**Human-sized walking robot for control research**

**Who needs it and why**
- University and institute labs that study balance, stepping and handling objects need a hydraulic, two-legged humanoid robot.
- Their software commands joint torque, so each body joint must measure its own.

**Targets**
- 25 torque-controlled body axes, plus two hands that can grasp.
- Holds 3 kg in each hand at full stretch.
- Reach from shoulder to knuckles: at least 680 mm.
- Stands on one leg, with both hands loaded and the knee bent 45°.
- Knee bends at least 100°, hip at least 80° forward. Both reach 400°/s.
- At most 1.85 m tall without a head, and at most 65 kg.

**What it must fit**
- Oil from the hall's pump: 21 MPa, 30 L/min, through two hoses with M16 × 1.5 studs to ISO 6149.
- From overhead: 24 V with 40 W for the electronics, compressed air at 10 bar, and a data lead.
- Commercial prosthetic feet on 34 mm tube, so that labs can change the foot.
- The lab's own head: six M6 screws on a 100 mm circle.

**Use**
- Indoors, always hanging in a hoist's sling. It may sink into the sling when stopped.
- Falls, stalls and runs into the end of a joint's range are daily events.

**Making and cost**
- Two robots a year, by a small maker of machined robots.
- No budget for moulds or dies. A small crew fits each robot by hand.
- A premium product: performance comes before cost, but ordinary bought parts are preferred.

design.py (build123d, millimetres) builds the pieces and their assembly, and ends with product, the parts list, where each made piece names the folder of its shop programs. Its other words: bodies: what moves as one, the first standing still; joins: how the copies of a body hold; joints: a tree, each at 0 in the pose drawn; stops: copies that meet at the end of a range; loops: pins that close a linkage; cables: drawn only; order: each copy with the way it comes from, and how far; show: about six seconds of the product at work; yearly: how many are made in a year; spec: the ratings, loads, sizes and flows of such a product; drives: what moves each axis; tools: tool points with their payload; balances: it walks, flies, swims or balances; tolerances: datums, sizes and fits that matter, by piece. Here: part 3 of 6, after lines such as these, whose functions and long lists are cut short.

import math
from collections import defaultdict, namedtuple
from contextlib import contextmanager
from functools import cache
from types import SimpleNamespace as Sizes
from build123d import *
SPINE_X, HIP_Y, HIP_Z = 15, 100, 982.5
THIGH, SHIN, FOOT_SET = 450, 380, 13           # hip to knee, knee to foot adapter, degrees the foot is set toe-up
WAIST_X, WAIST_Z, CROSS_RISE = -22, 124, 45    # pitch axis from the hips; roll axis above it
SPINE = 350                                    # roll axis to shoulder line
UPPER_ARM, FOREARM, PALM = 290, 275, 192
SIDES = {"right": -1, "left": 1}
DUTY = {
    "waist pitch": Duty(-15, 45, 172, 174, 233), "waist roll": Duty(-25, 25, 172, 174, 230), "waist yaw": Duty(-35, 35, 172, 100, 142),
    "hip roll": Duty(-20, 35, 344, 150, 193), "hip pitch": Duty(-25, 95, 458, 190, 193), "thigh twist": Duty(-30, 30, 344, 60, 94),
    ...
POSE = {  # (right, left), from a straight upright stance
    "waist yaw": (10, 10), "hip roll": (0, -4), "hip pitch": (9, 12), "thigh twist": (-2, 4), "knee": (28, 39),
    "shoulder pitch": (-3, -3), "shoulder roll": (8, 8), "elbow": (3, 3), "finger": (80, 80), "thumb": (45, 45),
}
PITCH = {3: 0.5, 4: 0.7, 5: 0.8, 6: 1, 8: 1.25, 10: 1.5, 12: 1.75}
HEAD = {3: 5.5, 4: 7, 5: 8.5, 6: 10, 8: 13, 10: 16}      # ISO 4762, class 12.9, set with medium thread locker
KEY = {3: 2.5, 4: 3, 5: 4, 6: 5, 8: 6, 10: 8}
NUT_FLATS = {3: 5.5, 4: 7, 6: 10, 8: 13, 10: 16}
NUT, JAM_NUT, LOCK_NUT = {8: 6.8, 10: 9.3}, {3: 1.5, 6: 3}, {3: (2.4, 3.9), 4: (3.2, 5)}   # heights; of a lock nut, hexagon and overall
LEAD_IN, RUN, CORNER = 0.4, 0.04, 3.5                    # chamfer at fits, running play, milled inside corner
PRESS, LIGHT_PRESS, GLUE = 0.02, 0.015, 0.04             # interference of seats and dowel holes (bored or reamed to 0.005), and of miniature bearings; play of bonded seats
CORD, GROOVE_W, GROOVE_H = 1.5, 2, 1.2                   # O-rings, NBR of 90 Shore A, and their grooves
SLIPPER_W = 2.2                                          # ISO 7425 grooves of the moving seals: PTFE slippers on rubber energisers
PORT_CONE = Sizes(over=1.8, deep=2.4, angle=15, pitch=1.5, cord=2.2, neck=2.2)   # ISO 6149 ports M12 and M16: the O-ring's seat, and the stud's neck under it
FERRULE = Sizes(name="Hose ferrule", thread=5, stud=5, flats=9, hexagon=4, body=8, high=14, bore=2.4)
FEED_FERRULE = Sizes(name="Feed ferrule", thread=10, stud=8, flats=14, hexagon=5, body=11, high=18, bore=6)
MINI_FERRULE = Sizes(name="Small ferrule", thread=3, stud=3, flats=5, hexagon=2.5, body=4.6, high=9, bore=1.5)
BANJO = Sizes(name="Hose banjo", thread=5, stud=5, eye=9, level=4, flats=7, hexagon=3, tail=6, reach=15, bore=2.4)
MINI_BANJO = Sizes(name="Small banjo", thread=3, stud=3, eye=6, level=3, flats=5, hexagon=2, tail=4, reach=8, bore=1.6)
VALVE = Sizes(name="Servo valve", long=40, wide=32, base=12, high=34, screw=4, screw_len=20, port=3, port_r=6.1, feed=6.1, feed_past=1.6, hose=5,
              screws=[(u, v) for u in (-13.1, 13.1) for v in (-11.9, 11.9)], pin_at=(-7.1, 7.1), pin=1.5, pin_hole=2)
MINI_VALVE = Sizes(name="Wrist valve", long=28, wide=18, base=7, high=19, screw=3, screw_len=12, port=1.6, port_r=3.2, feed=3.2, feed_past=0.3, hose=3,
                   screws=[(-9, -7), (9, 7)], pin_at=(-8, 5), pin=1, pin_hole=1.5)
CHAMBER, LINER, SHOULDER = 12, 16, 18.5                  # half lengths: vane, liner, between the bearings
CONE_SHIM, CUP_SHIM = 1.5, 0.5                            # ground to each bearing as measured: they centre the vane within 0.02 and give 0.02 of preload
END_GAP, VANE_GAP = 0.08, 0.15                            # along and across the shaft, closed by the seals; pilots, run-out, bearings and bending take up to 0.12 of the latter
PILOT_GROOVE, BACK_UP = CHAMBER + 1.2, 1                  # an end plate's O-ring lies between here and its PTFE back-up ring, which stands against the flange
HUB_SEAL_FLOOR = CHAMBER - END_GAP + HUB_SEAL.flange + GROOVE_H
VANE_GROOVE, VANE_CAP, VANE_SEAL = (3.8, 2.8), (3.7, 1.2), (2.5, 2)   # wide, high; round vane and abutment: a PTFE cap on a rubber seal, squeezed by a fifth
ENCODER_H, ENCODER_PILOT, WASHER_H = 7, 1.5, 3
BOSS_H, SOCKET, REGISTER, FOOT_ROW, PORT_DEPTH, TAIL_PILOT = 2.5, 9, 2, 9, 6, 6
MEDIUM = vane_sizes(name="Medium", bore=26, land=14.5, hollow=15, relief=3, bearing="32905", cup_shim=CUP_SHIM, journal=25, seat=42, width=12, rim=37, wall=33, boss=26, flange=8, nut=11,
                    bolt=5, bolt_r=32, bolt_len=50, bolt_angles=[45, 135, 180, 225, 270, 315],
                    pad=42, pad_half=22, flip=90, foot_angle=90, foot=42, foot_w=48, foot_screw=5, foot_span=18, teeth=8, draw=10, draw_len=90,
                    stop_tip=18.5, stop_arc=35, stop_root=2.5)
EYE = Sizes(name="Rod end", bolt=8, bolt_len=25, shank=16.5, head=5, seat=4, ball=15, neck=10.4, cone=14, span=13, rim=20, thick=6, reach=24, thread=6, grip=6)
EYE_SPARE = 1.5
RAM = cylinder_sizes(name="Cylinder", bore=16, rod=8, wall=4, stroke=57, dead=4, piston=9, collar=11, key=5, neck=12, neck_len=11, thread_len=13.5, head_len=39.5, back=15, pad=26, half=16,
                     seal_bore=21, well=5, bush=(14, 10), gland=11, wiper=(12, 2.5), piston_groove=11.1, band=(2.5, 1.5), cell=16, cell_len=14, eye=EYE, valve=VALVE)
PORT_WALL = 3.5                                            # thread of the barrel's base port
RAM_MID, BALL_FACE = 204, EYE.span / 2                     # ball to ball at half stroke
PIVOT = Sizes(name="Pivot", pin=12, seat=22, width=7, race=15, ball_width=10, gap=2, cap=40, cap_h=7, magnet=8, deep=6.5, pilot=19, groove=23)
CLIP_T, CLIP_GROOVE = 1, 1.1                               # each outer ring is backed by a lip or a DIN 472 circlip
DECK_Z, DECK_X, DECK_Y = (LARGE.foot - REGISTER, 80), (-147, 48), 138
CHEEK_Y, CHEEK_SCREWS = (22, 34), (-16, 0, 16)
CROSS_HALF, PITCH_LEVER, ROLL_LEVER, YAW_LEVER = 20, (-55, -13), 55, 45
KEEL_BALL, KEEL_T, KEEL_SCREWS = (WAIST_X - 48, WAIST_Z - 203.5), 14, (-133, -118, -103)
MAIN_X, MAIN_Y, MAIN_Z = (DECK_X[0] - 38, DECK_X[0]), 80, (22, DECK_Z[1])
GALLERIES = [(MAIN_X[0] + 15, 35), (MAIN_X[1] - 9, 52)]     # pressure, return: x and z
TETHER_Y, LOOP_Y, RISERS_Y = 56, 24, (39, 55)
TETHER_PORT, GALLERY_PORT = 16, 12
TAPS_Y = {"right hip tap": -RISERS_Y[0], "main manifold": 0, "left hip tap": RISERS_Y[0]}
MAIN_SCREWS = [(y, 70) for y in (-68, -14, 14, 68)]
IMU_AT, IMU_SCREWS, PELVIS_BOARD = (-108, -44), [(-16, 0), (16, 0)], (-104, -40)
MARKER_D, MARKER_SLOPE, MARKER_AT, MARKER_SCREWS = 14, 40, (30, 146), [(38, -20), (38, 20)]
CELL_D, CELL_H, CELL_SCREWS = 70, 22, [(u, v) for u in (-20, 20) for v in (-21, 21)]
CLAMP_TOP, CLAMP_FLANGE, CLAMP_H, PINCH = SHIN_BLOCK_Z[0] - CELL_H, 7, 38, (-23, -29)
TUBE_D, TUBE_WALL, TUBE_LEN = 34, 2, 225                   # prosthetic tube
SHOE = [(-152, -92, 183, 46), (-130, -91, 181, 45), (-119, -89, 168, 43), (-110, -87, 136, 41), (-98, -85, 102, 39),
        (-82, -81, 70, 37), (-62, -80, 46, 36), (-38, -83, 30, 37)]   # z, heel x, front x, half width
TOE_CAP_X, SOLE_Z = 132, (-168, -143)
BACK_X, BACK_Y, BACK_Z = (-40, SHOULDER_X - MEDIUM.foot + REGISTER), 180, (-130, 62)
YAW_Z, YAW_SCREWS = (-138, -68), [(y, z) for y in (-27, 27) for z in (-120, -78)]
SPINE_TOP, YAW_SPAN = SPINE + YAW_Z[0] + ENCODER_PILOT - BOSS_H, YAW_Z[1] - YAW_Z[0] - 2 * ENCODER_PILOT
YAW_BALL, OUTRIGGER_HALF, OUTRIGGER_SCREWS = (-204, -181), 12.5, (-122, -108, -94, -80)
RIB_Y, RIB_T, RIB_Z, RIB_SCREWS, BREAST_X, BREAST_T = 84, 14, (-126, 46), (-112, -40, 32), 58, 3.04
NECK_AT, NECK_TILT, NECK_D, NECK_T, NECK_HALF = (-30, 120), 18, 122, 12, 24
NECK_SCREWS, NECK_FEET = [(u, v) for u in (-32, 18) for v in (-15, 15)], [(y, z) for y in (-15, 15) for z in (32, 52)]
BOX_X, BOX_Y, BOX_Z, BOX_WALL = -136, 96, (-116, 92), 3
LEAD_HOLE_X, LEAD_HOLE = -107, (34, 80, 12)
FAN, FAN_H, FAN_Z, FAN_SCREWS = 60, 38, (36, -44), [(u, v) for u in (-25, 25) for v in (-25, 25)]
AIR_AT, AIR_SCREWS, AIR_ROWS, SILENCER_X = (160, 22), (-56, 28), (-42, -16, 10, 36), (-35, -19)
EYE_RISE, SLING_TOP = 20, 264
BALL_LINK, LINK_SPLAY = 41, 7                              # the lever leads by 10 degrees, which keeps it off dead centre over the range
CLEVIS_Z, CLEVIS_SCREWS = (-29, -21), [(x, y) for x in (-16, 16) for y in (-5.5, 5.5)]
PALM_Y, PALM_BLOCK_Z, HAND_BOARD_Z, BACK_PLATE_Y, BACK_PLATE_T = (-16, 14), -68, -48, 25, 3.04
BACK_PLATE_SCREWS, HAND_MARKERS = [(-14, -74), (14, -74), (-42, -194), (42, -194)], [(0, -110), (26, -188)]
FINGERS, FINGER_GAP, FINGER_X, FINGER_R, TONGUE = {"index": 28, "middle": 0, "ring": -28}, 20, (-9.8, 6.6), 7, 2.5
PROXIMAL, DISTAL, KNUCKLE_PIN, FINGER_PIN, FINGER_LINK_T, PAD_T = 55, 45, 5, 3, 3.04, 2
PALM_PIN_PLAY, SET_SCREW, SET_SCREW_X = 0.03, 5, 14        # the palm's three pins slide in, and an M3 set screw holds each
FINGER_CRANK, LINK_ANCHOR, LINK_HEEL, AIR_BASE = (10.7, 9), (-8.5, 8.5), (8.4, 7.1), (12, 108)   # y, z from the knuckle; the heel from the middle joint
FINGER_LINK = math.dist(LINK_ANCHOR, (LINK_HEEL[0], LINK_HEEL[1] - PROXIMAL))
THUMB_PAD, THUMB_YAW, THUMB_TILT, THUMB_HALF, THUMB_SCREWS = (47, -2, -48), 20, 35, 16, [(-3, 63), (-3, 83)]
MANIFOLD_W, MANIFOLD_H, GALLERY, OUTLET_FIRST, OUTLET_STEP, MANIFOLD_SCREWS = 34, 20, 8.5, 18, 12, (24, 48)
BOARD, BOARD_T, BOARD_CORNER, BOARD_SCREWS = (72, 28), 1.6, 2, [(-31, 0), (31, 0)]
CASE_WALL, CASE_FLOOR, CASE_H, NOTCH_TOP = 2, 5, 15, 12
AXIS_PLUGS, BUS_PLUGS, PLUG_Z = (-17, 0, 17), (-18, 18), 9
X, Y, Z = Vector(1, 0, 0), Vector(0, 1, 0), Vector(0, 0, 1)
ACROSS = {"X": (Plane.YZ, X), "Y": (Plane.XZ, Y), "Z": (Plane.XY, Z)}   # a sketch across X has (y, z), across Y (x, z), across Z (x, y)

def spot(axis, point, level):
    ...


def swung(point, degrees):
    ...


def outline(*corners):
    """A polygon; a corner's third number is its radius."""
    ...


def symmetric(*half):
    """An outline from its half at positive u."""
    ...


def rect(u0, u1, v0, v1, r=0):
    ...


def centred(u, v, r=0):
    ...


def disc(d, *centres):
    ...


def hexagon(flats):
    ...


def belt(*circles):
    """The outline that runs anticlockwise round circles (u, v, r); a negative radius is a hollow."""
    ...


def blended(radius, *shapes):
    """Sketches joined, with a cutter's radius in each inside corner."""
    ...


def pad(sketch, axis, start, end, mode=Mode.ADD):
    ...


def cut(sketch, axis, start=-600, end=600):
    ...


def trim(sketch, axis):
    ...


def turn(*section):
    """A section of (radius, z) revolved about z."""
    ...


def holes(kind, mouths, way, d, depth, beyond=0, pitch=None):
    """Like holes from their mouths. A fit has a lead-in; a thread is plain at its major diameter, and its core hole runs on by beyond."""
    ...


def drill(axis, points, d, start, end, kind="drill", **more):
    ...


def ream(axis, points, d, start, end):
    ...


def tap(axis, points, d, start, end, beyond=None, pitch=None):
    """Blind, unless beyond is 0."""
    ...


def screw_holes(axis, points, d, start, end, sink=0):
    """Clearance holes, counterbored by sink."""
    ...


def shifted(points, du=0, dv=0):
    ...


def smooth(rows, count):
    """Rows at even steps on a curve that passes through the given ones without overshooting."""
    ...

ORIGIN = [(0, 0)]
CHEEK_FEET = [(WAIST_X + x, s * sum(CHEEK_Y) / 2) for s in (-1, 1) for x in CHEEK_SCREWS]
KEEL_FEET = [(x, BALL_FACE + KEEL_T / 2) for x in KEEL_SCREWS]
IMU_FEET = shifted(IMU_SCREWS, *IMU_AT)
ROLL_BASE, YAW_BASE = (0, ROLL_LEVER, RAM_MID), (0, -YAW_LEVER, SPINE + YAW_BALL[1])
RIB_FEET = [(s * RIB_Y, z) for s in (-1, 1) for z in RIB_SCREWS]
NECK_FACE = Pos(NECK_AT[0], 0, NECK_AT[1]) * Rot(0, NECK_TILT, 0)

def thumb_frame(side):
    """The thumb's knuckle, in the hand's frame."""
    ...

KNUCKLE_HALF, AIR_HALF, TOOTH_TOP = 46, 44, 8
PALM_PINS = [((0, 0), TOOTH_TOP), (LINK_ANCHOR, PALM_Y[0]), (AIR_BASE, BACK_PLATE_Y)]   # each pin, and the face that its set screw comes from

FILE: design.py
def make_palm():
    """Wrist block with a thumb pad on either side, palm plate, and two combs for the air cylinders and the knuckles."""
    (inner, outer), top, low = PALM_Y, CLEVIS_Z[0], PALM_BLOCK_Z
    pad_x = [THUMB_PAD[0] + (y - THUMB_PAD[1]) * math.tan(math.radians(THUMB_YAW)) for y in (inner, 9)]
    base_z = AIR_BASE[1] - PALM
    with BuildPart() as palm:
        pad(symmetric((pad_x[0], inner), (pad_x[1], 9), (AIR_HALF, outer)), "Z", low, top)
        bar = rect(-KNUCKLE_HALF, KNUCKLE_HALF, 16 - PALM, 24 - PALM)
        pad(blended(CORNER, rect(-40, 40, low, low + 4), rect(-30, 30, 16 - PALM, low), bar), "Y", inner, inner + 6)
        for near, far, floor, height in ((10, 18, inner, BACK_PLATE_Y), (38, AIR_HALF, 4, 19)):
            teeth = [rect(s * near, s * far, base_z - 7, low) for s in (-1, 1)]
            pad(blended(CORNER, rect(-max(far, 30), max(far, 30), low, low + 4), *teeth), "Y", floor, outer)
            pad(teeth[0] + teeth[1], "Y", floor, height)
        for near, far, height in ((10, 18, TOOTH_TOP), (38, KNUCKLE_HALF, BACK_PLATE_Y)):
            teeth = [rect(s * near, s * far, -PALM - 8, 24 - PALM) for s in (-1, 1)]
            pad(blended(CORNER, bar, *teeth), "Y", inner, 0)
            pad(teeth[0] + teeth[1], "Y", inner, height)
        cut(rect(-22, 22, 34 - PALM, base_z - 16, 9), "Y")
        for s in (-1, 1):
            cut(rect(s * AIR_HALF, s * 70, low - 30, low + 4, 4), "Y")
        cut(rect(-26, 26, low + 6, top - 14, 7), "Y", inner, outer - 4)
        for s in (-1, 1):
            ream("X", shifted([(0, 0), LINK_ANCHOR], 0, -PALM), KNUCKLE_PIN + PALM_PIN_PLAY, s * KNUCKLE_HALF, s * 10)
            ream("X", [(AIR_BASE[0], base_z)], KNUCKLE_PIN + PALM_PIN_PLAY, s * AIR_HALF, s * 10)
            holes("tap", [(thumb_frame(s) * Pos(s * THUMB_HALF, *at)).position for at in THUMB_SCREWS], Plane(thumb_frame(s)).x_dir * s, 4, 9.5, 2 * PITCH[4], PITCH[4])
        for (y, z), face in PALM_PINS:
            tap("Y", [(SET_SCREW_X, z - PALM)], 3, face, y + math.copysign(1, face))
        tap("Z", CLEVIS_SCREWS, 4, top, top - 9.5)
        tap("Y", BACK_PLATE_SCREWS, 3, BACK_PLATE_Y, BACK_PLATE_Y - 7.5)
        tap("Y", shifted(BOARD_SCREWS, 0, HAND_BOARD_Z), 3, outer, outer - 7)
    return palm.part


def make_hand_plate():
    """The triangular back of the hand."""
    with BuildPart() as plate:
        pad(symmetric((KNUCKLE_HALF + 1, -PALM - 8, 3), (KNUCKLE_HALF + 1, 4 - PALM, 5), (10, -104, 20), (10, -84, 3), (19, -79, 3), (19, PALM_BLOCK_Z - 1, 3)), "Z", 0, BACK_PLATE_T)
        cut(disc(23, (0, -136)) + disc(34, (0, -174)), "Z")
        screw_holes("Z", BACK_PLATE_SCREWS, 3, BACK_PLATE_T, 0)
        tap("Z", HAND_MARKERS, 3, BACK_PLATE_T, 0, 0)
    return plate.part


def make_thumb_base():
    """A channel with the same pins as one bay of the palm."""
    with BuildPart() as base:
        pad(belt((0, 0, 8), (*AIR_BASE, 7), (-3, 92, 5), (*LINK_ANCHOR, 6)), "X", -THUMB_HALF, THUMB_HALF)
        cut(rect(-FINGER_GAP / 2, FINGER_GAP / 2, -30, 140), "Y", 1.5, 30)
        cut(rect(-FINGER_GAP / 2, FINGER_GAP / 2, -30, 52, 5), "Y")
        ream("X", [(0, 0), LINK_ANCHOR, AIR_BASE], KNUCKLE_PIN - PRESS, THUMB_HALF, -THUMB_HALF)
        screw_holes("X", THUMB_SCREWS, 4, THUMB_HALF, -THUMB_HALF)
    return base.part


def make_finger_proximal_phalanx():
    """A crank for the air cylinder at the knuckle, a tongue for the tip"""
    r, (left, right) = FINGER_R, FINGER_X
    with BuildPart() as phalanx:
        pad(belt((0, 0, r), (-r, 17 - PROXIMAL, 0), (r, 17 - PROXIMAL, 0)), "X", left, right)
        pad(belt((0, 0, r), (0, -PROXIMAL, r), (r + 5, -2, -5), (*FINGER_CRANK, 3.5)), "X", -TONGUE, TONGUE)
        ream("X", ORIGIN, KNUCKLE_PIN + 0.1, right, left)
        ream("X", [(0, -PROXIMAL), FINGER_CRANK], FINGER_PIN + 0.1, TONGUE, -TONGUE)
    return phalanx.part


def make_finger_distal_phalanx():
    r, (left, right) = FINGER_R, FINGER_X
    with BuildPart() as phalanx:
        pad(belt((0, 0, r), (5 - r, 5 - DISTAL, 5), (*LINK_HEEL, 3.5)), "X", left, right)
        cut(rect(-TONGUE - 0.2, TONGUE + 0.2, -11, 30, 2.5), "Y")
        ream("X", ORIGIN, FINGER_PIN - PRESS, right, left)
        ream("X", [LINK_HEEL], FINGER_PIN - PRESS, right, TONGUE + 0.2)
    return phalanx.part


def make_finger_link():
    """Crosses the finger from the palm to the tip's heel, so that the tip curls with the knuckle"""
    with BuildPart() as link:
        pad(blended(3, disc(9.6), disc(7.6, (FINGER_LINK, 0)), rect(0, FINGER_LINK, -2.2, 2.2)), "Z", 0, FINGER_LINK_T)
        drill("Z", ORIGIN, KNUCKLE_PIN + 0.2, FINGER_LINK_T, 0)
        drill("Z", [(FINGER_LINK, 0)], FINGER_PIN + 0.2, FINGER_LINK_T, 0)
    return link.part


def make_finger_pad():
    with BuildPart() as rubber:
        pad(centred(14, 26, 3), "Z", 0, PAD_T)
    return rubber.part


# ================================================================ bought parts
def make_cap_screw(d, length):
    with BuildPart() as screw:
        turn((0, -length), (d / 2, -length), (d / 2, 0), (HEAD[d] / 2, 0), (HEAD[d] / 2, 0.9 * d), (HEAD[d] / 2 - 0.1 * d, d), (0, d))
        cut(hexagon(KEY[d]), "Z", 0.45 * d, d)
    return screw.part


def make_ring(bore, outside, height, start=0):
    with BuildPart() as ring:
        pad(disc(outside) - disc(bore) if bore else disc(outside), "Z", start, start + height)
    return ring.part


def make_dowel(d, length):
    with BuildPart() as pin:
        pad(disc(d), "Z", 0, length)
        chamfer(pin.edges().filter_by(GeomType.CIRCLE), d / 10)
    return pin.part


def make_o_ring(bore, cord=CORD):
    with BuildPart() as ring:
        Torus((bore + cord) / 2, cord / 2)
    return ring.part


def make_slipper_seal(face, floor):
    """Between the diameters that it slides on and stands on."""
    return make_ring(*sorted((face, floor + (floor - face) / 6)), 1.6, -0.8)


def make_wiper(c):
    (rim, high), heel = c.wiper, (c.rod + 0.2) / 2
    lip = c.rod / 2 - (rim - c.rod) / 11
    with BuildPart() as wiper:
        turn((heel, 0), (rim / 2, 0), (rim / 2, high), (lip, high), (lip, 0.4 * high))
    return wiper.part


def make_wear_band(c):
    (wide, thick), rim = c.band, c.bore - RUN
    with BuildPart() as band:
        pad(disc(rim) - disc(rim - 2 * thick) - rect(0, rim, -0.3, 0.3), "Z", 0.05, wide - 0.05)
    return band.part


def make_circlip(p):
    """DIN 472, as it sits in its groove."""
    eyes = [swung((0.41 * p.groove, 0), a) for a in (-22, 22)]
    with BuildPart() as clip:
        pad(disc(p.groove) - disc(0.79 * p.groove) + disc(0.13 * p.groove, *eyes) - rect(0, p.groove, -0.07 * p.groove, 0.07 * p.groove) - disc(0.07 * p.groove, *eyes), "Z", 0, CLIP_T)
    return clip.part


def make_fitted_bolt(e):
    d, rim = e.bolt, HEAD[e.bolt] / 2
    with BuildPart() as bolt:
        turn((0, -e.bolt_len), (d / 2, -e.bolt_len), (d / 2, 0), (rim, 0), (rim, e.head - 0.5), (rim - 0.5, e.head), (0, e.head))
        cut(hexagon(5 * d / 8), "Z", 0.25 * e.head, e.head)
    return bolt.part


def make_nut(d, body, height=0):
    with BuildPart() as nut:
        pad(hexagon(NUT_FLATS[d]), "Z", 0, body)
        if height:
            pad(disc(0.94 * NUT_FLATS[d]), "Z", 0, height)
        cut(disc(d), "Z")
    return nut.part


def make_plug(d, length):
    with BuildPart() as plug:
        pad(disc(d), "Z", -length, 0)
        cut(hexagon(d / 2), "Z", -length / 2, 0)
    return plug.part


def make_gallery_plug():
    """ISO 6149-4; z = 0 is the face that it seats on."""
    stud, neck, length = GALLERY_PORT / 2, (GALLERY_PORT - PORT_CONE.neck) / 2, 11
    with BuildPart() as plug:
        turn((0, -length), (stud, -length), (stud, -3.6), (neck, -2.5), (neck, 0), (8.4, 0), (8.4, 2.5), (7.4, 3.5), (0, 3.5))
        cut(hexagon(5), "Z", -1, 3.5)
    return plug.part


def make_hose_ferrule(f):
    bore, stud, body = f.bore / 2, f.thread / 2, f.body / 2
    with BuildPart() as ferrule:
        turn((bore, -f.stud), (stud, -f.stud), (stud, 0), (body, 0), (body, f.high - 1), (body - 1, f.high), (bore, f.high))
        pad(hexagon(f.flats) - disc(f.thread), "Z", 0, f.hexagon)
    return ferrule.part


def make_hose_banjo(b):
    """Hollow bolt and eye; the hose leaves toward +x."""
    with BuildPart() as fitting:
        turn((0, -b.stud), (b.thread / 2, -b.stud), (b.thread / 2, 0), (b.eye / 2, 0), (b.eye / 2, 2 * b.level), (0, 2 * b.level))
        pad(hexagon(b.flats), "Z", 2 * b.level, 2 * b.level + b.hexagon)
        pad(disc(b.tail, (0, b.level)), "X", 0, b.reach)
        cut(disc(b.bore), "Z", -b.stud, b.level + 2)
        cut(disc(b.bore - 0.1, (0, b.level)), "X", 0, b.reach)
    return fitting.part

def make_encoder(v):
    """Hollow-shaft case; z = 0 is the bearing's face."""
    bore, seat, rim = v.race / 2 + 0.3, (v.seat - PRESS - GLUE) / 2, v.seat / 2 + 3
    with BuildPart() as case:
        turn((bore, 0.3), (seat, 0.3), (seat, ENCODER_PILOT), (rim, ENCODER_PILOT), (rim, ENCODER_H - 1), (bore, ENCODER_H - 1))
    return case.part


def make_angle_sensor(p):
    pilot = (p.pilot - PRESS - GLUE) / 2
    with BuildPart() as sensor:
        turn((p.race / 2 + 0.5, -1.2), (pilot, -1.2), (pilot, 0), (p.cap / 2, 0), (p.cap / 2, p.cap_h, 1.5), (0, p.cap_h), (0, 2), (p.race / 2 + 0.5, 2))
    return sensor.part


def make_valve(valve):
    """Spool body with the torque motor's cap on it."""
    with BuildPart() as body:
        pad(centred(valve.long, valve.wide + 2 * (valve is MINI_VALVE), 2), "Z", 0, valve.base)
        pad(blended(2, centred(valve.long - 4, 0.4 * valve.wide, 2), centred(0.4 * valve.long, valve.wide - 2, 2)), "Z", valve.base, valve.high)
        chamfer(body.edges().group_by(Axis.Z)[-1], 1)
        screw_holes("Z", valve.screws, valve.screw, valve.base, 0)
        drill("Z", [swung((valve.port_r, 0), a) for a in range(0, 360, 90)], valve.port, 0, 3)
        pad(disc(valve.pin, valve.pin_at), "Z", -valve.pin, 0)
    return body.part


def eye_thread(e):
    return e.reach - JAM_NUT[e.thread] - EYE_SPARE, e.reach + e.grip


def make_rod_end(e):
    """Ball centre at the origin, bolt along y, shank toward +z."""
    start, tip = eye_thread(e)
    with BuildPart() as eye:
        pad(disc(e.rim), "Y", -e.thick / 2, e.thick / 2)
        pad(disc(e.thick - 0.4), "Z", 0, start)
        pad(disc(e.thread), "Z", start, tip)
        Sphere(e.ball / 2 + 0.05, rotation=(90, 0, 0), mode=Mode.SUBTRACT)
    return eye.part


def make_ball(e):
    """With its two cone spacers, which spread the bolt's tilting moment over the aluminium."""
    neck, cone, face = e.neck / 2, e.cone / 2, e.span / 2
    half = [(neck, face - 1.5), (cone, face - 0.3), (cone, face), (0, face)]
    with BuildPart() as ball:
        Sphere(e.ball / 2)
        turn(*[(r, -z) for r, z in half[::-1]], *half)
        cut(disc(e.bolt + 0.05), "Z")
    return ball.part


def make_ball_link():
    """Two eyes at right angles: the first has its bolt along y, the second along z."""
    with BuildPart() as link:
        pad(disc(EYE.rim), "Y", -EYE.thick / 2, EYE.thick / 2)
        pad(disc(EYE.rim, (BALL_LINK, 0)), "Z", -EYE.thick / 2, EYE.thick / 2)
        pad(disc(EYE.thick - 0.4), "X", 0, BALL_LINK)
        Sphere(EYE.ball / 2 + 0.05, rotation=(90, 0, 0), mode=Mode.SUBTRACT)
        with Locations((BALL_LINK, 0, 0)):
            Sphere(EYE.ball / 2 + 0.05, mode=Mode.SUBTRACT)
    return link.part


def make_load_cell(c):
    with BuildPart() as cell:
        pad(disc(c.cell), "Z", 0, c.cell_len)
        chamfer(cell.edges().filter_by(GeomType.CIRCLE), 1)
        cut(disc(c.eye.thread), "Z")
    return cell.part


def make_headed_pin():
    with BuildPart() as pin:
        turn((0, -7), (FINGER_PIN / 2, -7), (FINGER_PIN / 2, 0), (2.6, 0), (2.6, 1.6, 1.2), (0, 1.6))
    return pin.part


AIR_FLOOR, AIR_BARREL, AIR_ROD, AIR_SENSOR = 38, 66, 60, (7.1, -7.1)


def make_air_barrel():
    """Rear pin at the origin, along x; the rod leaves toward +z."""
    with BuildPart() as barrel:
        pad(disc(12), "X", 0.2 - FINGER_GAP / 2, FINGER_GAP / 2 - 0.2)
        turn((0, 3), (5, 3), (8.8, 9), (8.8, AIR_BARREL - 2), (7, AIR_BARREL), (2.53, AIR_BARREL), (2.53, AIR_BARREL - 4), (8, AIR_BARREL - 4), (8, AIR_FLOOR), (0, AIR_FLOOR))
        pad(disc(3.4, AIR_SENSOR), "Z", AIR_FLOOR - 2, AIR_BARREL - 4)   # reads the piston's magnet
        cut(disc(KNUCKLE_PIN + 0.1), "X")
    return barrel.part


def make_air_rod():
    """Clevis pin at the origin, piston toward -z."""
    with BuildPart() as rod:
        pad(belt((0, 0, 3.4), (-3.4, -22, 0), (3.4, -22, 0)), "X", -5.5, 5.5)
        cut(rect(-TONGUE - 0.2, TONGUE + 0.2, -19, 10), "Y")
        pad(disc(5), "Z", -AIR_ROD, -22)
        pad(disc(15.94), "Z", -AIR_ROD, 4 - AIR_ROD)
        cut(disc(FINGER_PIN), "X")
    return rod.part


def make_air_valve_bank():
    """Four proportional pressure valves on a sub-base; x = 0 is the backbone."""
    with BuildPart() as bank:
        pad(rect(-9, 9, AIR_SCREWS[0] - 6, AIR_ROWS[-1] + 16, 2), "X", -4, 0)
        pad(rect(-40, -14, AIR_ROWS[0] - 6, AIR_ROWS[-1] + 18, 2), "Y", -18, -6)
        pad(rect(-40, -14, AIR_ROWS[0] - 6, AIR_ROWS[-1] + 18, 2), "Y", 6, 18)
        for z in AIR_ROWS:
            pad(rect(-19, 19, z - 1, z + 9, 1), "X", -40, -3)
            pad(disc(10, (-16, z + 4), (16, z + 4)), "X", -38, -1)
            for x in (-36, -32):   # the plugs' coupling rings
                pad(disc(12, (-16, z + 4), (16, z + 4)), "X", x, x + 3)
            pad(rect(-21, 21, z - 1.5, z + 11, 1), "X", -54, -40)
        for s in (-1, 1):   # screws of the end plates
            heads = [(x, AIR_ROWS[-1] + 14) for x in (-30, -24)]
            pad(disc(4.5, *heads) - disc(2, *heads), "Y", s * 18, s * 19.5)
        screw_holes("X", [(0, z) for z in AIR_SCREWS], 4, -4, 0)
        cut(disc(5, *[(x, y) for x in SILENCER_X for y in (-12, 12)]), "Z", AIR_ROWS[-1] + 13, AIR_ROWS[-1] + 18)
    return bank.part


def make_silencer():
    with BuildPart() as silencer:
        turn((0, -4), (2.5, -4), (2.5, 0), (3.5, 0), (3.5, 22, 1), (0, 22))
    return silencer.part


def make_fan():
    """Frame with rotor and guard; z = 0 is the mounting face."""
    with BuildPart() as fan:
        pad(disc(FAN - 0.5), "Z", 0, FAN_H)
        for z in (0, FAN_H - 6):
            pad(centred(FAN, FAN, 4), "Z", z, z + 6)
        pad(centred(FAN, 8) + centred(8, FAN), "Z", 0, FAN_H)
        cut(disc(FAN - 4), "Z")
        pad(disc(26), "Z", 2, FAN_H - 2)
        with Locations((0, 0, FAN_H / 2)), PolarLocations(20, 7):
            Box(16.6, 1.2, 22, rotation=(30, 0, 0))
        pad(disc(49) - disc(46) + (disc(38) - disc(35)) + centred(FAN - 2, 2) + centred(2, FAN - 2), "Z", FAN_H - 2.5, FAN_H - 1)
        cut(disc(4.3, *FAN_SCREWS), "Z")
    return fan.part


def make_flanged_unit(long, wide, high, screws, d, glands=()):
    """A cased module with a mounting ear at each end, and cable glands toward -x."""
    with BuildPart() as unit:
        pad(centred(long, wide, 2), "Z", 0, high)
        pad(centred(2 * screws[1][0] + 2.5 * d, wide, 2), "Z", 0, 3)
        screw_holes("Z", screws, d, 3, 0)
        for y, z, flats in glands:
            pad(hexagon(flats).moved(Pos(y, z)), "X", -long / 2 - 5, -long / 2)
            pad(disc(flats - 2, (y, z)), "X", -long / 2 - 16, -long / 2)
    return unit.part


def make_grommet():
    long, wide, r = LEAD_HOLE
    with BuildPart() as grommet:
        pad(centred(long, wide, r), "Z", 0, BOX_WALL)
        for z in (-1.5, BOX_WALL):
            pad(centred(long + 5, wide + 5, r + 2.5), "Z", z, z + 1.5)
        cut(centred(long - 3, wide - 3, r - 1.5), "Z")
    return grommet.part


TETHER_OUT, TETHER_STUD, TETHER_DROP = 26, 11.5, 130   # ISO 6149 stud


def make_tether_fitting():
    """Swivel elbow, quick coupling and hose ferrule; the origin is the swivel."""
    with BuildPart() as fitting:
        pad(disc(TETHER_PORT), "X", 0, TETHER_OUT + TETHER_STUD)
        cut(disc(20) - disc(TETHER_PORT - PORT_CONE.neck), "X", TETHER_OUT, TETHER_OUT + 3)
        cut(disc(9), "X", 14, TETHER_OUT + TETHER_STUD)
        pad(hexagon(22), "X", TETHER_OUT - 5, TETHER_OUT)
        pad(disc(25), "Y", -11, 11)
        turn((0, 0), (7, 0), (7, -30), (11, -32), (11, -62), (8, -64), (8, -94), (11.5, -96), (11.5, -TETHER_DROP), (0, -TETHER_DROP))
        pad(hexagon(21), "Z", -88, -76)
    return fitting.part


def make_force_sensor():
    with BuildPart() as sensor:
        pad(disc(CELL_D), "Z", 0, CELL_H)
        cut(disc(5, *CELL_SCREWS), "Z")
    return sensor.part


def make_marker(stud):
    with BuildPart() as marker:
        with Locations((0, 0, MARKER_D / 2 + 1)):
            Sphere(MARKER_D / 2)
        pad(disc(7), "Z", 0, 3)
        pad(disc(3), "Z", -stud, 0)
    return marker.part


def make_lifting_eye():
    with BuildPart() as eye:
        with Locations((0, 0, EYE_RISE)):
            Torus(14, 3.5, rotation=(90, 0, 0))
        pad(disc(14), "Z", 0, 6)
        pad(disc(8), "Z", -13, 0)
    return eye.part


SLING_LOW = RIB_Z[1] + EYE_RISE + 14


def make_sling():
    """Webbing from both eyes over the carabiner, hitched round each."""
    with BuildPart() as sling:
        for s in (-1, 1):
            pad(belt((s * RIB_Y, SLING_LOW - 1, 7), (s * RIB_Y * 0.8, SLING_LOW + 0.2 * (SLING_TOP - SLING_LOW), 1.2)), "X", -6, 6)
            pad(belt((s * RIB_Y * 0.8, SLING_LOW + 0.2 * (SLING_TOP - SLING_LOW), 1.1), (s * 4, SLING_TOP + 2, 1.1)), "X", -6, 6)
            cut(disc(9, (s * RIB_Y, SLING_LOW - 0.9)), "X")
        pad(disc(16, (0, SLING_TOP - 0.8)), "X", -6, 6)
        cut(disc(12, (0, SLING_TOP - 0.8)), "X")
    return sling.part


def make_carabiner():
    with BuildPart() as hook:
        path = rect(-13, 13, 0, 84, 8).moved(Plane.XZ.location).wire()
        with BuildSketch(Plane(path @ 0, z_dir=path % 0)):
            Circle(4)
        sweep(path=path)
        pad(disc(12, (13, 0)), "Z", 20, 48)
    return hook.part


ADAPTER_Z = CLAMP_TOP - CLAMP_FLANGE - TUBE_LEN + SHIN


def make_foot_adapter():
    """Tube clamp adapter, tapped for the M10 foot bolt; z = 0 is the tube's end."""
    with BuildPart() as adapter:
        turn((TUBE_D / 2, 0), (TUBE_D / 2, 20), (19.5, 20), (19.5, -2), (17, -10), (5, -10), (5, 0))
        pad(disc(9, (-22, 13)), "Y", -9, 9)
    return adapter.part


def make_prosthetic_foot():
    """Carbon ankle spring and keel in a foam shell, in the adapter's frame."""
    with BuildPart() as foot:
        pad(outline((20, -10), (-22, -10), (-22, 4, 3), (-36, 4, 6), (-34, -40, 30), (-14, -84, 20), (-14, -112), (16, -112), (14, -60, 30)), "Y", -19, 19)
        pad(disc(10), "Z", -10, 0)
        add(foot_shell().moved(Pos(0, 0, -ADAPTER_Z) * Rot(0, -FOOT_SET, 0)))
    return foot.part


@cache
def foot_shell():
    floor = SOLE_Z[1]
    with BuildPart(mode=Mode.PRIVATE) as shell:
        pad(belt((-52, 0, 24), (96, 0, 30)), "Z", floor, -96)
        trim(outline((-90, floor), (130, floor), (130, -126), (40, -96), (-90, -96)), "Y")
    return shell.part


def shoe_point(z, heel, front, half, degrees):
    """On a section of the last: widest at the ball, narrower at the heel."""
    c, s = math.cos(math.radians(degrees)), math.sin(math.radians(degrees))
    x = (heel + front) / 2 + (front - heel) / 2 * math.copysign(abs(c) ** 0.85, c)
    return Vector(x, half * math.copysign(abs(s) ** 0.7, s) * (0.94 + x / 900), z)


def shoe_section(*row):
    return Wire([Edge.make_spline([shoe_point(*row, a) for a in range(180, 540, 15)], periodic=True, parameters=list(range(25)))])


@cache
def shoe_last():
    return Solid.make_loft([shoe_section(*row) for row in smooth(SHOE, 14)])


def sole_side():
    low, top = SOLE_Z
    return outline((-100, low), (120, low, 150), (195, low + 24), (195, top + 19), (142, top, 60), (-100, top))


def make_shoe_upper():
    with BuildPart() as upper:
        add(shoe_last())
        cut(sole_side(), "Y")
        cut(rect(TOE_CAP_X, 300, -100, 100), "Z")
        pad((disc(62, (-1, 0)) - disc(57, (-1, 0))) & rect(10, 40, -40, 40), "Z", -60, -4)       # tongue
        cut(belt((-48, 0, 27), (0, 0, 27)), "Z", -100, 0)
        add(foot_shell(), mode=Mode.SUBTRACT)
    return upper.part


def make_shoe_sole():
    """Rubber sole, foxing and toe cap."""
    _, heel, front, half = SHOE[0]
    with BuildPart() as sole:
        extrude(Face(shoe_section(SOLE_Z[0], heel - 3, front + 4, half + 3)), amount=60, dir=Z)
        trim(sole_side(), "Y")
        add(shoe_last() & Solid.make_box(100, 200, 100, Plane((TOE_CAP_X, -100, SOLE_Z[1] - 1))))
    return sole.part


def make_shoe_lace():
    """Crossed through seven pairs of eyelets."""
    rows = list(smooth(SHOE[3:], 8))
    with BuildPart() as lace:
        for s in (-1, 1):
            eyelets = [shoe_point(*row, s * (30 + 4 * k)) + Vector(0, s, 1) for k, row in enumerate(rows)]
            for k, (a, b) in enumerate(zip(eyelets, eyelets[1:-1])):
                crown = (shoe_point(*rows[k + 1], 0) * 3 + shoe_point(*rows[k], 0)) / 4 + Vector(1, 0, 2.5)
                for start, d in ((a, 4.2), (b, 3.8)):
                    add(Solid.make_cylinder(d / 2 + 0.1 * s, (crown - start).length + 1, Plane(start, z_dir=crown - start)))
            with Locations(*eyelets[:-1]):
                Sphere(3.6)
    return lace.part


# ================================================================ where each copy goes, in the order of assembly
PLACES, BODIES = defaultdict(list), defaultdict(list, pelvis=[])
JOINS, JOINTS, STOPS, LOOPS, DRIVES, TOOLS, GROUPS, BENCH = [], [], [], [], [], [], [], [[]]
AXES, FRAMES, ENDS = {}, {}, {}   # each axis and the one that shares its cylinders; each link's frame; each port and plug: body, point, the way a line leaves it


def toward(frame, way):
    return (frame * Pos(way)).position - frame.position


def point(frame, *at):
    return (frame * Pos(*at)).position


def facing(at, z_dir, x_dir=None):
    return Plane(at, x_dir=x_dir, z_dir=z_dir).location


def listed(vector):
    return [round(v, 4) for v in vector]


def place(piece, body, at):
    PLACES[piece].append(at)
    BODIES[body].append(f"{piece}-{len(PLACES[piece])}")
    return BODIES[body][-1]


def step(names, frame, way, travel):
    BENCH[-1].append({"put": names, "from": listed(toward(frame, way).normalized()), "travel": travel} if BENCH[-1] else {"put": names})


def put(piece, body, at, way=Z, travel=40, **joins):
    """One copy, brought in from way (in its own frame); joins name what it is pressed into, glued to and so on."""
    name = place(piece, body, at)
    step([name], at, way, travel)
    JOINS.extend([name, other, how] for how, other in joins.items())
    return name


def put_unit(fixed, moving, way=Z, travel=30):
    """Both parts of a bought unit, each as (piece, body, place)."""
    names = [place(*fixed), place(*moving)]
    step(names, fixed[2], way, travel)
    return names


def screws(body, frame, axis, points, level, out, d, length, sunk=0):
    """Cap screws whose heads bear at level and look toward out (1 or -1) along the axis."""
    way = ACROSS[axis][1] * out
    step([place(f"Screw M{d}x{length}", body, frame * facing(spot(axis, p, level), way)) for p in points], frame, way, length + sunk + 2)


@contextmanager
def aside(name):
    BENCH.append([])
    yield
    GROUPS.append({"group": name, "steps": BENCH.pop()})


def bring(name, frame=Location(), way=Z, travel=40):
    step(["@" + name], frame, way, travel)


def end(name, body, frame, at, way):
    ENDS[name] = (body, point(frame, at), toward(frame, way))


def port(name, body, frame, at, way, f=FERRULE):
    """Screws a hose end into a port; the line starts at its top."""
    seat = frame * facing(at, way)
    put(f.name, body, seat, Z, f.stud + 2)
    end(name, body, seat, Z * f.high, Z)


def banjo(name, body, frame, at, way, tail, b=MINI_BANJO):
    """Bolts a banjo onto a port; the line leaves it toward tail."""
    seat = frame * facing(at, way, tail)
    put(b.name, body, seat, Z, 2 * b.stud)
    end(name, body, seat, (b.reach, 0, b.level), X)


def sleeve_end(name):
    """A sleeve starts between the tops of its two hose ends."""
    (body, pressure, way), (_, back, _) = (ENDS[f"{name} {line}"] for line in "PT")
    ENDS[name] = (body, (pressure + back) / 2, way)


def hinge(name, on, moves, frame, way, **more):
    JOINTS.append({"name": name, "type": "hinge", "on": on, "moves": moves, "at": listed(frame.position), "axis": listed(toward(frame, way)), **more})


def axis(side, kind, on, moves, frame, way):
    """A driven axis. Gives its record, with the frame of the link that it moves."""
    duty, angle, name = DUTY[kind], POSE.get(kind, (0, 0))[side.startswith("left")], f"{side} {kind}".strip()
    hinge(name, on, moves, frame, way, range=[duty.low - angle, duty.high - angle])
    FRAMES[moves] = frame * Location((0, 0, 0), tuple(way), angle)
    return Sizes(name=name, kind=kind, duty=duty, angle=angle, on=on, moves=moves, way=toward(frame, way), frame=FRAMES[moves])


def drive(joint, by, lever=None, **more):
    """Rated at the joint. With a lever, it is rated at the cylinder's rod instead: pull and push in N, and mm a second."""
    rating = {"joint": joint.name, "rated": joint.duty.rated, "peak": joint.duty.peak, "speed": joint.duty.speed}
    if lever:   # waist yaw and arm twists: their servos close on the joint's angle like the others, not on the stroke
        rating = {"joint": f"{joint.name} stroke", "rated": RAM.pull, "peak": RAM.push, "speed": round(math.radians(joint.duty.speed) * lever)}
    DRIVES.append({**rating, "by": by, "brake": False, **more})
    AXES[joint.name] = more.get("with")


def fit_valve(name, valve, body, at):
    put(valve.name, body, at)
    screws(body, at, "Z", valve.screws, valve.base, 1, valve.screw, valve.screw_len)
    end(f"{name} valve", body, at, (valve.long / 2 - 2, 0, (valve.base + valve.high) / 2), X)


def fit_bearing(v, outer, inner, at, housing, shaft):
    """at: the bearing's outer face, z pointing out of its seat."""
    at = at * Pos(0, 0, -v.width)
    rings = put_unit((f"Bearing {v.bearing} outer ring", outer, at), (f"Bearing {v.bearing} inner ring", inner, at))
    JOINS.append([rings[0], housing, "press"])
    if shaft:
        JOINS.append([rings[1], shaft, "press"])
    return rings[1]


def fit_encoder(name, v, outer, inner, at, housing, shaft, lead):
    case, ring = put_unit((f"{v.name} encoder", outer, at), (f"{v.name} encoder ring", inner, at))
    JOINS.extend([[case, housing, "glue"], [ring, shaft, "press"]])
    ENDS[f"{name} angle"] = (outer, point(at, 0, 0, 4) + lead * (v.seat / 2 + 3), lead)


LINERS = {"hip roll": "Large liner", "hip pitch": "Hip pitch liner", "thigh twist": "Thigh liner", "knee": "Knee liner",
          "shoulder pitch": "Medium liner", "shoulder roll": "Shoulder roll liner", "forearm twist": "Small liner"}


def vane_drive(joint, v, frame, out, carried=False):
    """Builds a vane actuator aside. frame: its liner; out: 1 if the output is toward +z; carried: the liner rides on the moving link."""
    stator, rotor = (joint.moves, joint.on) if carried else (joint.on, joint.moves)
    over = Rot(0, 0, v.flip / 2) * Rot(180, 0, 0) * Rot(0, 0, -v.flip / 2)
    front, tail = (frame, frame * over)[::out]
    plane = Plane(front)
    tooth = next(way for way in (toward(FRAMES[rotor], Y), toward(FRAMES[rotor], X)) if abs(way.dot(plane.z_dir)) < 0.5)
    clock, pitch = math.degrees(math.atan2(tooth.dot(plane.y_dir), tooth.dot(plane.x_dir))), 360 / v.teeth
    from_middle = (joint.angle - (joint.duty.low + joint.duty.high) / 2) * joint.way.dot(plane.z_dir) * (-1 if carried else 1) + v.flip * (out < 0)
    look = "Knee" if joint.name.endswith("knee") else v.name   # the knees' housings are left in their natural hard coat

    def plate(kind, at):
        name = put(f"{look} {kind} plate", stator, at)
        put(f"O-ring {v.energiser:g}", stator, at * Pos(0, 0, HUB_SEAL_FLOOR - GROOVE_H / 2), -Z, 10)
        put(f"{v.name} hub seal", stator, at * Pos(0, 0, CHAMBER - END_GAP), -Z, 10)
        put(f"{v.name} back-up ring", stator, at * Pos(0, 0, LINER - BACK_UP), -Z, 10)
        put(f"O-ring {2 * v.bore:g}", stator, at * Pos(0, 0, (PILOT_GROOVE + LINER - BACK_UP) / 2), -Z, 10)
        return name

    def seal(body, at):
        for piece, wide in (("seal", VANE_SEAL[0]), ("cap", VANE_CAP[0])):
            name = place(f"{v.name} vane {piece}", body, at * facing(Y * wide / 2, -Y, X))
            BENCH[-1].append({"put": [name], "path": [listed(toward(at, X * (v.hub - v.bore - 2))), listed(toward(tail, Z * 3 * LINER))]})

    with aside(f"{joint.name} tail"):
        tail_plate = plate("tail", tail)
    with aside(f"{joint.name} rotor"):
        at = front * Rot(0, 0, clock + pitch * round((from_middle - clock) / pitch))
        shaft = put(f"{v.name} vane rotor", rotor, at)
        seal(rotor, at)
    with aside(f"{joint.name} drive"):
        front_plate = plate("output", front)
        liner = put(LINERS[joint.kind], stator, frame, Z * -out)
        seal(stator, frame * Pos(v.bore + v.hub, 0, 0))
        bring(f"{joint.name} rotor", front, -Z, 70)
        bring(f"{joint.name} tail", tail)
        screws(stator, tail, "Z", v.bolts, LINER + v.flange, 1, v.bolt, v.bolt_len)
        for at, housing in ((front, front_plate), (tail, tail_plate)):
            if v.cup_shim:
                put(f"{v.name} cup shim", stator, at * Pos(0, 0, SHOULDER - CUP_SHIM))
            put(f"{v.name} cone shim", rotor, at * Pos(0, 0, SHOULDER - CONE_SHIM))
            fit_bearing(v, stator, rotor, at * Pos(0, 0, v.face), housing, shaft)
        fit_encoder(joint.name, v, stator, rotor, tail * Pos(0, 0, v.face), tail_plate, shaft, toward(frame, X))
        fit_valve(joint.name, VALVE, stator, frame * facing((v.pad, 0, 0), X, -Y))
        for line, z in zip("PT", (-VALVE.port_r, VALVE.port_r)):
            mouth = (v.pad - PORT_DEPTH, v.port_y, z)
            if carried:   # low banjos, which pass under the yoke
                banjo(f"{joint.name} {line}", stator, frame, mouth, -Y, -X, BANJO)
            else:
                port(f"{joint.name} {line}", stator, frame, mouth, -Y)
    drive(joint, [liner, shaft])
    STOPS.extend({"joint": joint.name, "at": angle - joint.angle, "between": [liner, shaft]} for angle in (joint.duty.low, joint.duty.high))
    joint.v, joint.rotor, joint.shaft, joint.tail = v, rotor, shaft, tail * Pos(0, 0, v.face + ENCODER_H)


def splined(link, *joints):
    JOINS.extend([joint.shaft, link, "press"] for joint in joints)


def draw_bolt(joint):
    put(f"{joint.v.name} shaft washer", joint.rotor, joint.tail, Z, 10)
    screws(joint.rotor, joint.tail, "Z", ORIGIN, WASHER_H, 1, joint.v.draw, joint.v.draw_len)


def ball_pin(body, frame, at, head, under=0, bolt="Fitted bolt"):
    """Where a rod end's ball is bolted to a link; head: the side that the bolt comes from."""
    return Sizes(body=body, at=point(frame, at), head=toward(frame, head), under=under, bolt=bolt)


def square_to(way, line):
    return (way - line * way.dot(line)).normalized()


def pin_screws(e, *pins):
    return [put(f"{pin.bolt} M{e.bolt}", pin.body, facing(pin.at + pin.head * (e.span / 2 + pin.under), pin.head), Z, e.bolt_len + e.bolt) for pin in pins]


def cylinder(name, c, base, tip, valve_side, swing, travel=None, clock=0):
    """Builds a servo cylinder aside, between two ball pins. swing: its base's range, a pair for a hinge or a table for a ball; travel: if stops shorten its stroke;
    clock: where its shim lets the barrel's port stop."""
    barrel, rod, e = f"{name} barrel", f"{name} rod", c.eye
    line, length = (tip.at - base.at).normalized(), (tip.at - base.at).length
    frame = FRAMES[barrel] = FRAMES[rod] = facing(base.at, line, square_to(valve_side, line))
    cell = length - e.reach - c.cell_len
    piston = cell - c.rod_len
    port_x, out = c.pad - c.valve.hose - 1, piston - c.floor - c.dead

    def eye(body, pin, way):
        at = facing(pin.at, way, square_to(pin.head, way).cross(way))
        with aside(f"{body} eye"):
            put_unit((e.name, body, at), (f"{e.name} ball", pin.body, facing(pin.at, pin.head)))
            put(f"Jam nut M{e.thread}", body, at * facing(Z * e.reach, -Z, X), -Z, 12)
        bring(f"{body} eye", at, -Z, 12)

    with aside(f"{name} cylinder"):
        head = put(f"{c.name} head", barrel, frame)
        put(f"{c.name} rod seal", barrel, frame * Pos(0, 0, c.gland_z + SLIPPER_W / 2), -Z)
        put(f"{c.name} guide bush", barrel, frame * Pos(0, 0, c.mouth + c.well), -Z, press=head)
        put(f"{c.name} wiper", barrel, frame * Pos(0, 0, c.head[1] - c.wiper[1]), Z, 10, press=head)
        ram = put(f"{c.name} piston rod", rod, frame * Pos(0, 0, piston), -Z, c.rod_len + 10)
        put(f"{c.name} wear band", rod, frame * Pos(0, 0, piston + 2 * c.land + SLIPPER_W), -Z, 12)
        put(f"{c.name} piston seal", rod, frame * Pos(0, 0, piston + c.land + SLIPPER_W / 2), -Z, 10)
        put(f"{c.name} load cell", rod, frame * Pos(0, 0, cell), Z, 12)
        put(f"{c.name} shim", barrel, frame * Pos(0, 0, c.lip), -Z, c.stroke + 20)
        put(f"O-ring {c.seal_bore - 2.5:g}", barrel, frame * Pos(0, 0, c.lip - GROOVE_W / 2), -Z, c.stroke + 20)
        tube = put(f"{c.name} barrel", barrel, frame * Rot(0, 0, clock), -Z, c.stroke + 20)
        eye(rod, tip, -line)
        eye(barrel, base, line)
        fit_valve(name, c.valve, barrel, frame * facing((c.pad, 0, c.valve_z), X, -Z))
        port(f"{name} P", barrel, frame, (port_x, c.valve.feed, c.head[0]), -Z, FERRULE if c is RAM else MINI_FERRULE)
        if c is RAM:
            port(f"{name} T", barrel, frame, (port_x, -c.valve.feed, c.head[0]), -Z)
        else:
            banjo(f"{name} T", barrel, frame, (port_x, -c.half, c.valve_z), -Y, -Z)
        banjo(f"{name} B", barrel, frame, (port_x, c.half, c.valve_z + c.valve.port_r), Y, -Z)
        banjo(f"{name} base", barrel, frame * Rot(0, 0, clock), (0, c.bore / 2 + PORT_WALL, c.port_z), Y, Z)
    end(f"{name} force", rod, frame, (c.cell / 2, 0, cell + c.cell_len / 2), X)
    JOINTS.append({"name": f"{name} swing", "type": "ball" if isinstance(swing, dict) else "hinge", "on": base.body, "moves": barrel,
                   "at": listed(base.at), "axis": listed(base.head), "range": swing})
    JOINTS.append({"name": f"{name} stroke", "type": "slide", "on": barrel, "moves": rod, "at": listed(point(frame, 0, 0, c.mouth)), "axis": listed(line),
                   "range": travel or [round(-out - c.gap, 2), round(c.stroke - out, 2)]})
    LOOPS.append({"between": [rod, tip.body], "at": listed(tip.at), "axis": listed(tip.head), "type": "ball"})
    return [tube, ram]


def cylinder_drive(joint, c, base, tip, valve_side, way_in, swing, travel=None, clock=0, **more):
    drive(joint, cylinder(joint.name, c, base, tip, valve_side, swing, travel, clock), **more)
    bring(f"{joint.name} cylinder", Location(), way_in)
    pin_screws(c.eye, base, tip)


def pivot_bearing(p, outer, inner, at, cheek, clipped=False):
    """at: the cheek's inner face, z pointing outward. It is pressed from the inside onto a lip, or from the outside and then clipped."""
    rings = put_unit((f"{p.name} bearing outer ring", outer, at), (f"{p.name} bearing inner ring", inner, at), *((Z, 20) if clipped else (-Z, p.ball_width)))
    JOINS.append([rings[0], cheek, "press"])
    if clipped:
        put(f"{p.name} circlip", outer, at * Pos(0, 0, p.deep), Z, 14)
    return rings[1]


def pivot_pin(p, body, at, length, *pressed):
    pin = put(f"Dowel {p.pin}x{length}", body, at, Z, length + 12)
    JOINS.extend([pin, other, "press"] for other in pressed)
    return pin


def angle_sensor(name, p, outer, inner, frame, pin_end, face, pin, cheek, lead):
    put(f"{p.name} magnet", inner, frame * Pos(0, 0, pin_end), Z, 12, glue=pin)
    put(f"{p.name} encoder", outer, frame * Pos(0, 0, face), Z, 12, glue=cheek)
    ENDS[f"{name} angle"] = (outer, point(frame, 0, 0, face + p.cap_h / 2) + lead * p.cap / 2, lead)


def joint_board(name, body, at, board="Joint board", lid="Board lid"):
    put("Board tray", body, at, Z, 20)
    put(board, body, at * Pos(0, 0, CASE_FLOOR), Z, 20)
    put(lid, body, at, Z, 20)
    screws(body, at, "Z", BOARD_SCREWS, CASE_H, 1, 3, 20)
    for k, x in enumerate(AXIS_PLUGS, 1):
        for lead, beside in (("valve", -3), ("angle", 0), ("force", 3)):
            end(f"{name} {k} {lead}", body, at, (x + beside, BOARD[1] / 2 - 2, PLUG_Z), Y)
    for plug, x in zip(("in", "out"), BUS_PLUGS):
        end(f"{name} {plug}", body, at, (x, 2 - BOARD[1] / 2, PLUG_Z), -Y)


def manifold_ends(name, body, at, pairs):
    for line, y in zip("PT", (-GALLERY, GALLERY)):
        port(f"{name} inlet {line}", body, at, (0, y, MANIFOLD_H / 2 - 1), -X, FEED_FERRULE)
        for k in range(pairs):
            port(f"{name} {k + 1} {line}", body, at, (OUTLET_FIRST + k * OUTLET_STEP, y, MANIFOLD_H), Z)
    for pair in ("inlet", pairs):
        sleeve_end(f"{name} {pair}")


def fit_manifold(name, piece, body, at, pairs, way=Z):
    with aside(name):
        put(piece, body, at)
        manifold_ends(name, body, at, pairs)
    bring(name, at, way)


PELVIS = FRAMES["pelvis"] = Pos(SPINE_X, 0, HIP_Z) * Rot(0, 0, -POSE["waist yaw"][0]) * Pos(-WAIST_X, 0, 0)
SWING, BALL_SWING = [-15, 15], {"tilt": [-12, 12], "lean": [-12, 12], "turn": [-15, 15]}


def build_waist():
    pitch = axis("", "waist pitch", "pelvis", "waist cross", PELVIS * Pos(WAIST_X, 0, WAIST_Z), Y)
    roll = axis("", "waist roll", "waist cross", "spine", pitch.frame * Pos(0, 0, CROSS_RISE), X)
    yaw = axis("", "waist yaw", "spine", "chest", roll.frame * Pos(0, 0, SPINE), Z)
    (inner, outer), ahead = CHEEK_Y, toward(PELVIS, X)
    with aside("waist"):
        spine = put("Spine", "spine", roll.frame)
        rings = [pivot_bearing(PIVOT, "spine", "waist cross", roll.frame * facing(X * -inner, -X), spine)]
        cross = put("Waist cross", "waist cross", pitch.frame, -Z, 50)
        rings.append(pivot_bearing(PIVOT, "spine", "waist cross", roll.frame * facing(X * inner, X), spine, True))
        pin = pivot_pin(PIVOT, "waist cross", roll.frame * facing(X * -30, X), 60, cross, *rings)
        angle_sensor(roll.name, PIVOT, "spine", "waist cross", roll.frame * facing((0, 0, 0), -X), 30, outer, pin, spine, Z)
        pin = pivot_pin(PIVOT, "waist cross", pitch.frame * facing(Y * -30, Y), 60, cross)
        for side, s in SIDES.items():
            with aside(f"{side} waist cheek"):
                cheek = put("Waist cheek", "pelvis", pitch.frame * Rot(0, 0, 90 - 90 * s) * Pos(0, (inner + outer) / 2, 0))
                JOINS.append([pivot_bearing(PIVOT, "pelvis", "waist cross", pitch.frame * facing(Y * s * inner, Y * s), cheek), pin, "press"])
            bring(f"{side} waist cheek", PELVIS, Y * s)
        angle_sensor(pitch.name, PIVOT, "pelvis", "waist cross", pitch.frame * facing((0, 0, 0), Y), 30, outer, pin, cheek, -ahead)
    put("Pelvis deck", "pelvis", PELVIS)
    bring("waist")
    screws("pelvis", PELVIS, "Z", CHEEK_FEET, DECK_Z[0] + 9, -1, 6, 25)
    pins = ball_pin("pelvis", PELVIS, spot("Y", KEEL_BALL, 0), -Y), ball_pin("waist cross", pitch.frame, spot("Y", PITCH_LEVER, 0), -Y)
    drive(pitch, cylinder(pitch.name, RAM, *pins, ahead, SWING))
    bring(f"{pitch.name} cylinder", PELVIS, -Z, 70)
    put("Keel", "pelvis", PELVIS, Y)
    screws("pelvis", PELVIS, "Z", KEEL_FEET, DECK_Z[1] - 9, 1, 6, 25, 9)
    pin_screws(EYE, *pins)
    cylinder_drive(roll, RAM, ball_pin("spine", roll.frame, ROLL_BASE, -X), ball_pin("waist cross", roll.frame, (0, ROLL_LEVER, 0), -X), ahead, -ahead, SWING)
    put("Inertial unit", "pelvis", PELVIS * Pos(*IMU_AT, DECK_Z[1]))
    screws("pelvis", PELVIS, "Z", IMU_FEET, DECK_Z[1] + 3, 1, 3, 8)
    for plug, x in (("in", -5), ("out", 5)):
        end(f"inertial unit {plug}", "pelvis", PELVIS, (IMU_AT[0] + x, IMU_AT[1] + 12, DECK_Z[1] + 8), Y)
    joint_board("pelvis board", "pelvis", PELVIS * facing((*PELVIS_BOARD, DECK_Z[0]), -Z, X))
    put("Main manifold", "pelvis", PELVIS, -X)
    screws("pelvis", PELVIS, "X", MAIN_SCREWS, MAIN_X[0] + 11, -1, 6, 35)
    for line, (x, z), riser in zip("PT", GALLERIES, RISERS_Y):
        for side, s in SIDES.items():
            mouth = PELVIS * facing((x, s * MAIN_Y, z), Y * s)
            put("O-ring 9.3", "pelvis", mouth * Pos(0, 0, -PORT_CONE.cord / 2), Z, 8)
            put("Gallery plug", "pelvis", mouth, Z, 15)
            port(f"{side} riser {line}", "pelvis", PELVIS, (x, s * riser, MAIN_Z[1]), Z, FEED_FERRULE)
            port(f"{side} leg feed {line}", "pelvis", PELVIS, (MAIN_X[0], s * LOOP_Y, z), -X, FEED_FERRULE)
        for name, y in TAPS_Y.items():
            port(f"{name} {line}", "pelvis", PELVIS, (x, y, MAIN_Z[0]), -Z)
    for side in SIDES:
        sleeve_end(f"{side} riser")
    roll.link = spine
    return roll, yaw

def build_chest(roll, yaw):
    chest, v, (rear, front) = yaw.frame, MEDIUM, BACK_X
    low, top = chest * facing((0, 0, YAW_Z[0] + ENCODER_PILOT), -Z), chest * Pos(0, 0, YAW_Z[1] - ENCODER_PILOT)
    with aside("yaw bearing"):
        housing = put("Yaw housing", "chest", chest)
        post = put("Spine post", "spine", roll.frame * Pos(0, 0, SPINE_TOP + BOSS_H), -Z, 90)
        put("Medium cone shim", "spine", top * Pos(0, 0, -v.width - CONE_SHIM))
        for at in (low, top):
            fit_bearing(v, "chest", "spine", at, housing, post)
        fit_encoder(yaw.name, v, "chest", "spine", top, housing, post, -Y)
    bring("yaw bearing")
    JOINS.append([post, roll.link, "press"])
    put("Medium shaft washer", "spine", top * Pos(0, 0, ENCODER_H))
    screws("spine", top, "Z", ORIGIN, ENCODER_H + WASHER_H, 1, v.draw, 100)
    with aside("backbone"):
        put("Backbone", "chest", chest)
        put("Outrigger", "chest", chest, -X)
        screws("chest", chest, "X", [(0, z) for z in OUTRIGGER_SCREWS], front - 6.5, 1, 6, 16)
    bring("backbone", chest, -X)
    screws("chest", chest, "X", YAW_SCREWS, rear + 6, -1, 6, 16)
    cylinder_drive(yaw, RAM, ball_pin("spine", roll.frame, YAW_BASE, Z), ball_pin("chest", chest, spot("Y", YAW_BALL, -OUTRIGGER_HALF - BALL_FACE), -Y), -Y, -Y, [-50, 34],
                   lever=YAW_LEVER)
    put("Neck bracket", "chest", chest, X)
    screws("chest", chest, "X", NECK_FEET, rear + 5, -1, 5, 16)
    put("Neck plate", "chest", chest * NECK_FACE)
    screws("chest", chest * NECK_FACE, "Z", NECK_SCREWS, NECK_T - 5, 1, 5, 16)
    for s in (-1, 1):
        put("Chest rib", "chest", chest * Pos(0, s * RIB_Y, 0), X)
    screws("chest", chest, "X", RIB_FEET, rear + 5, -1, 5, 16)
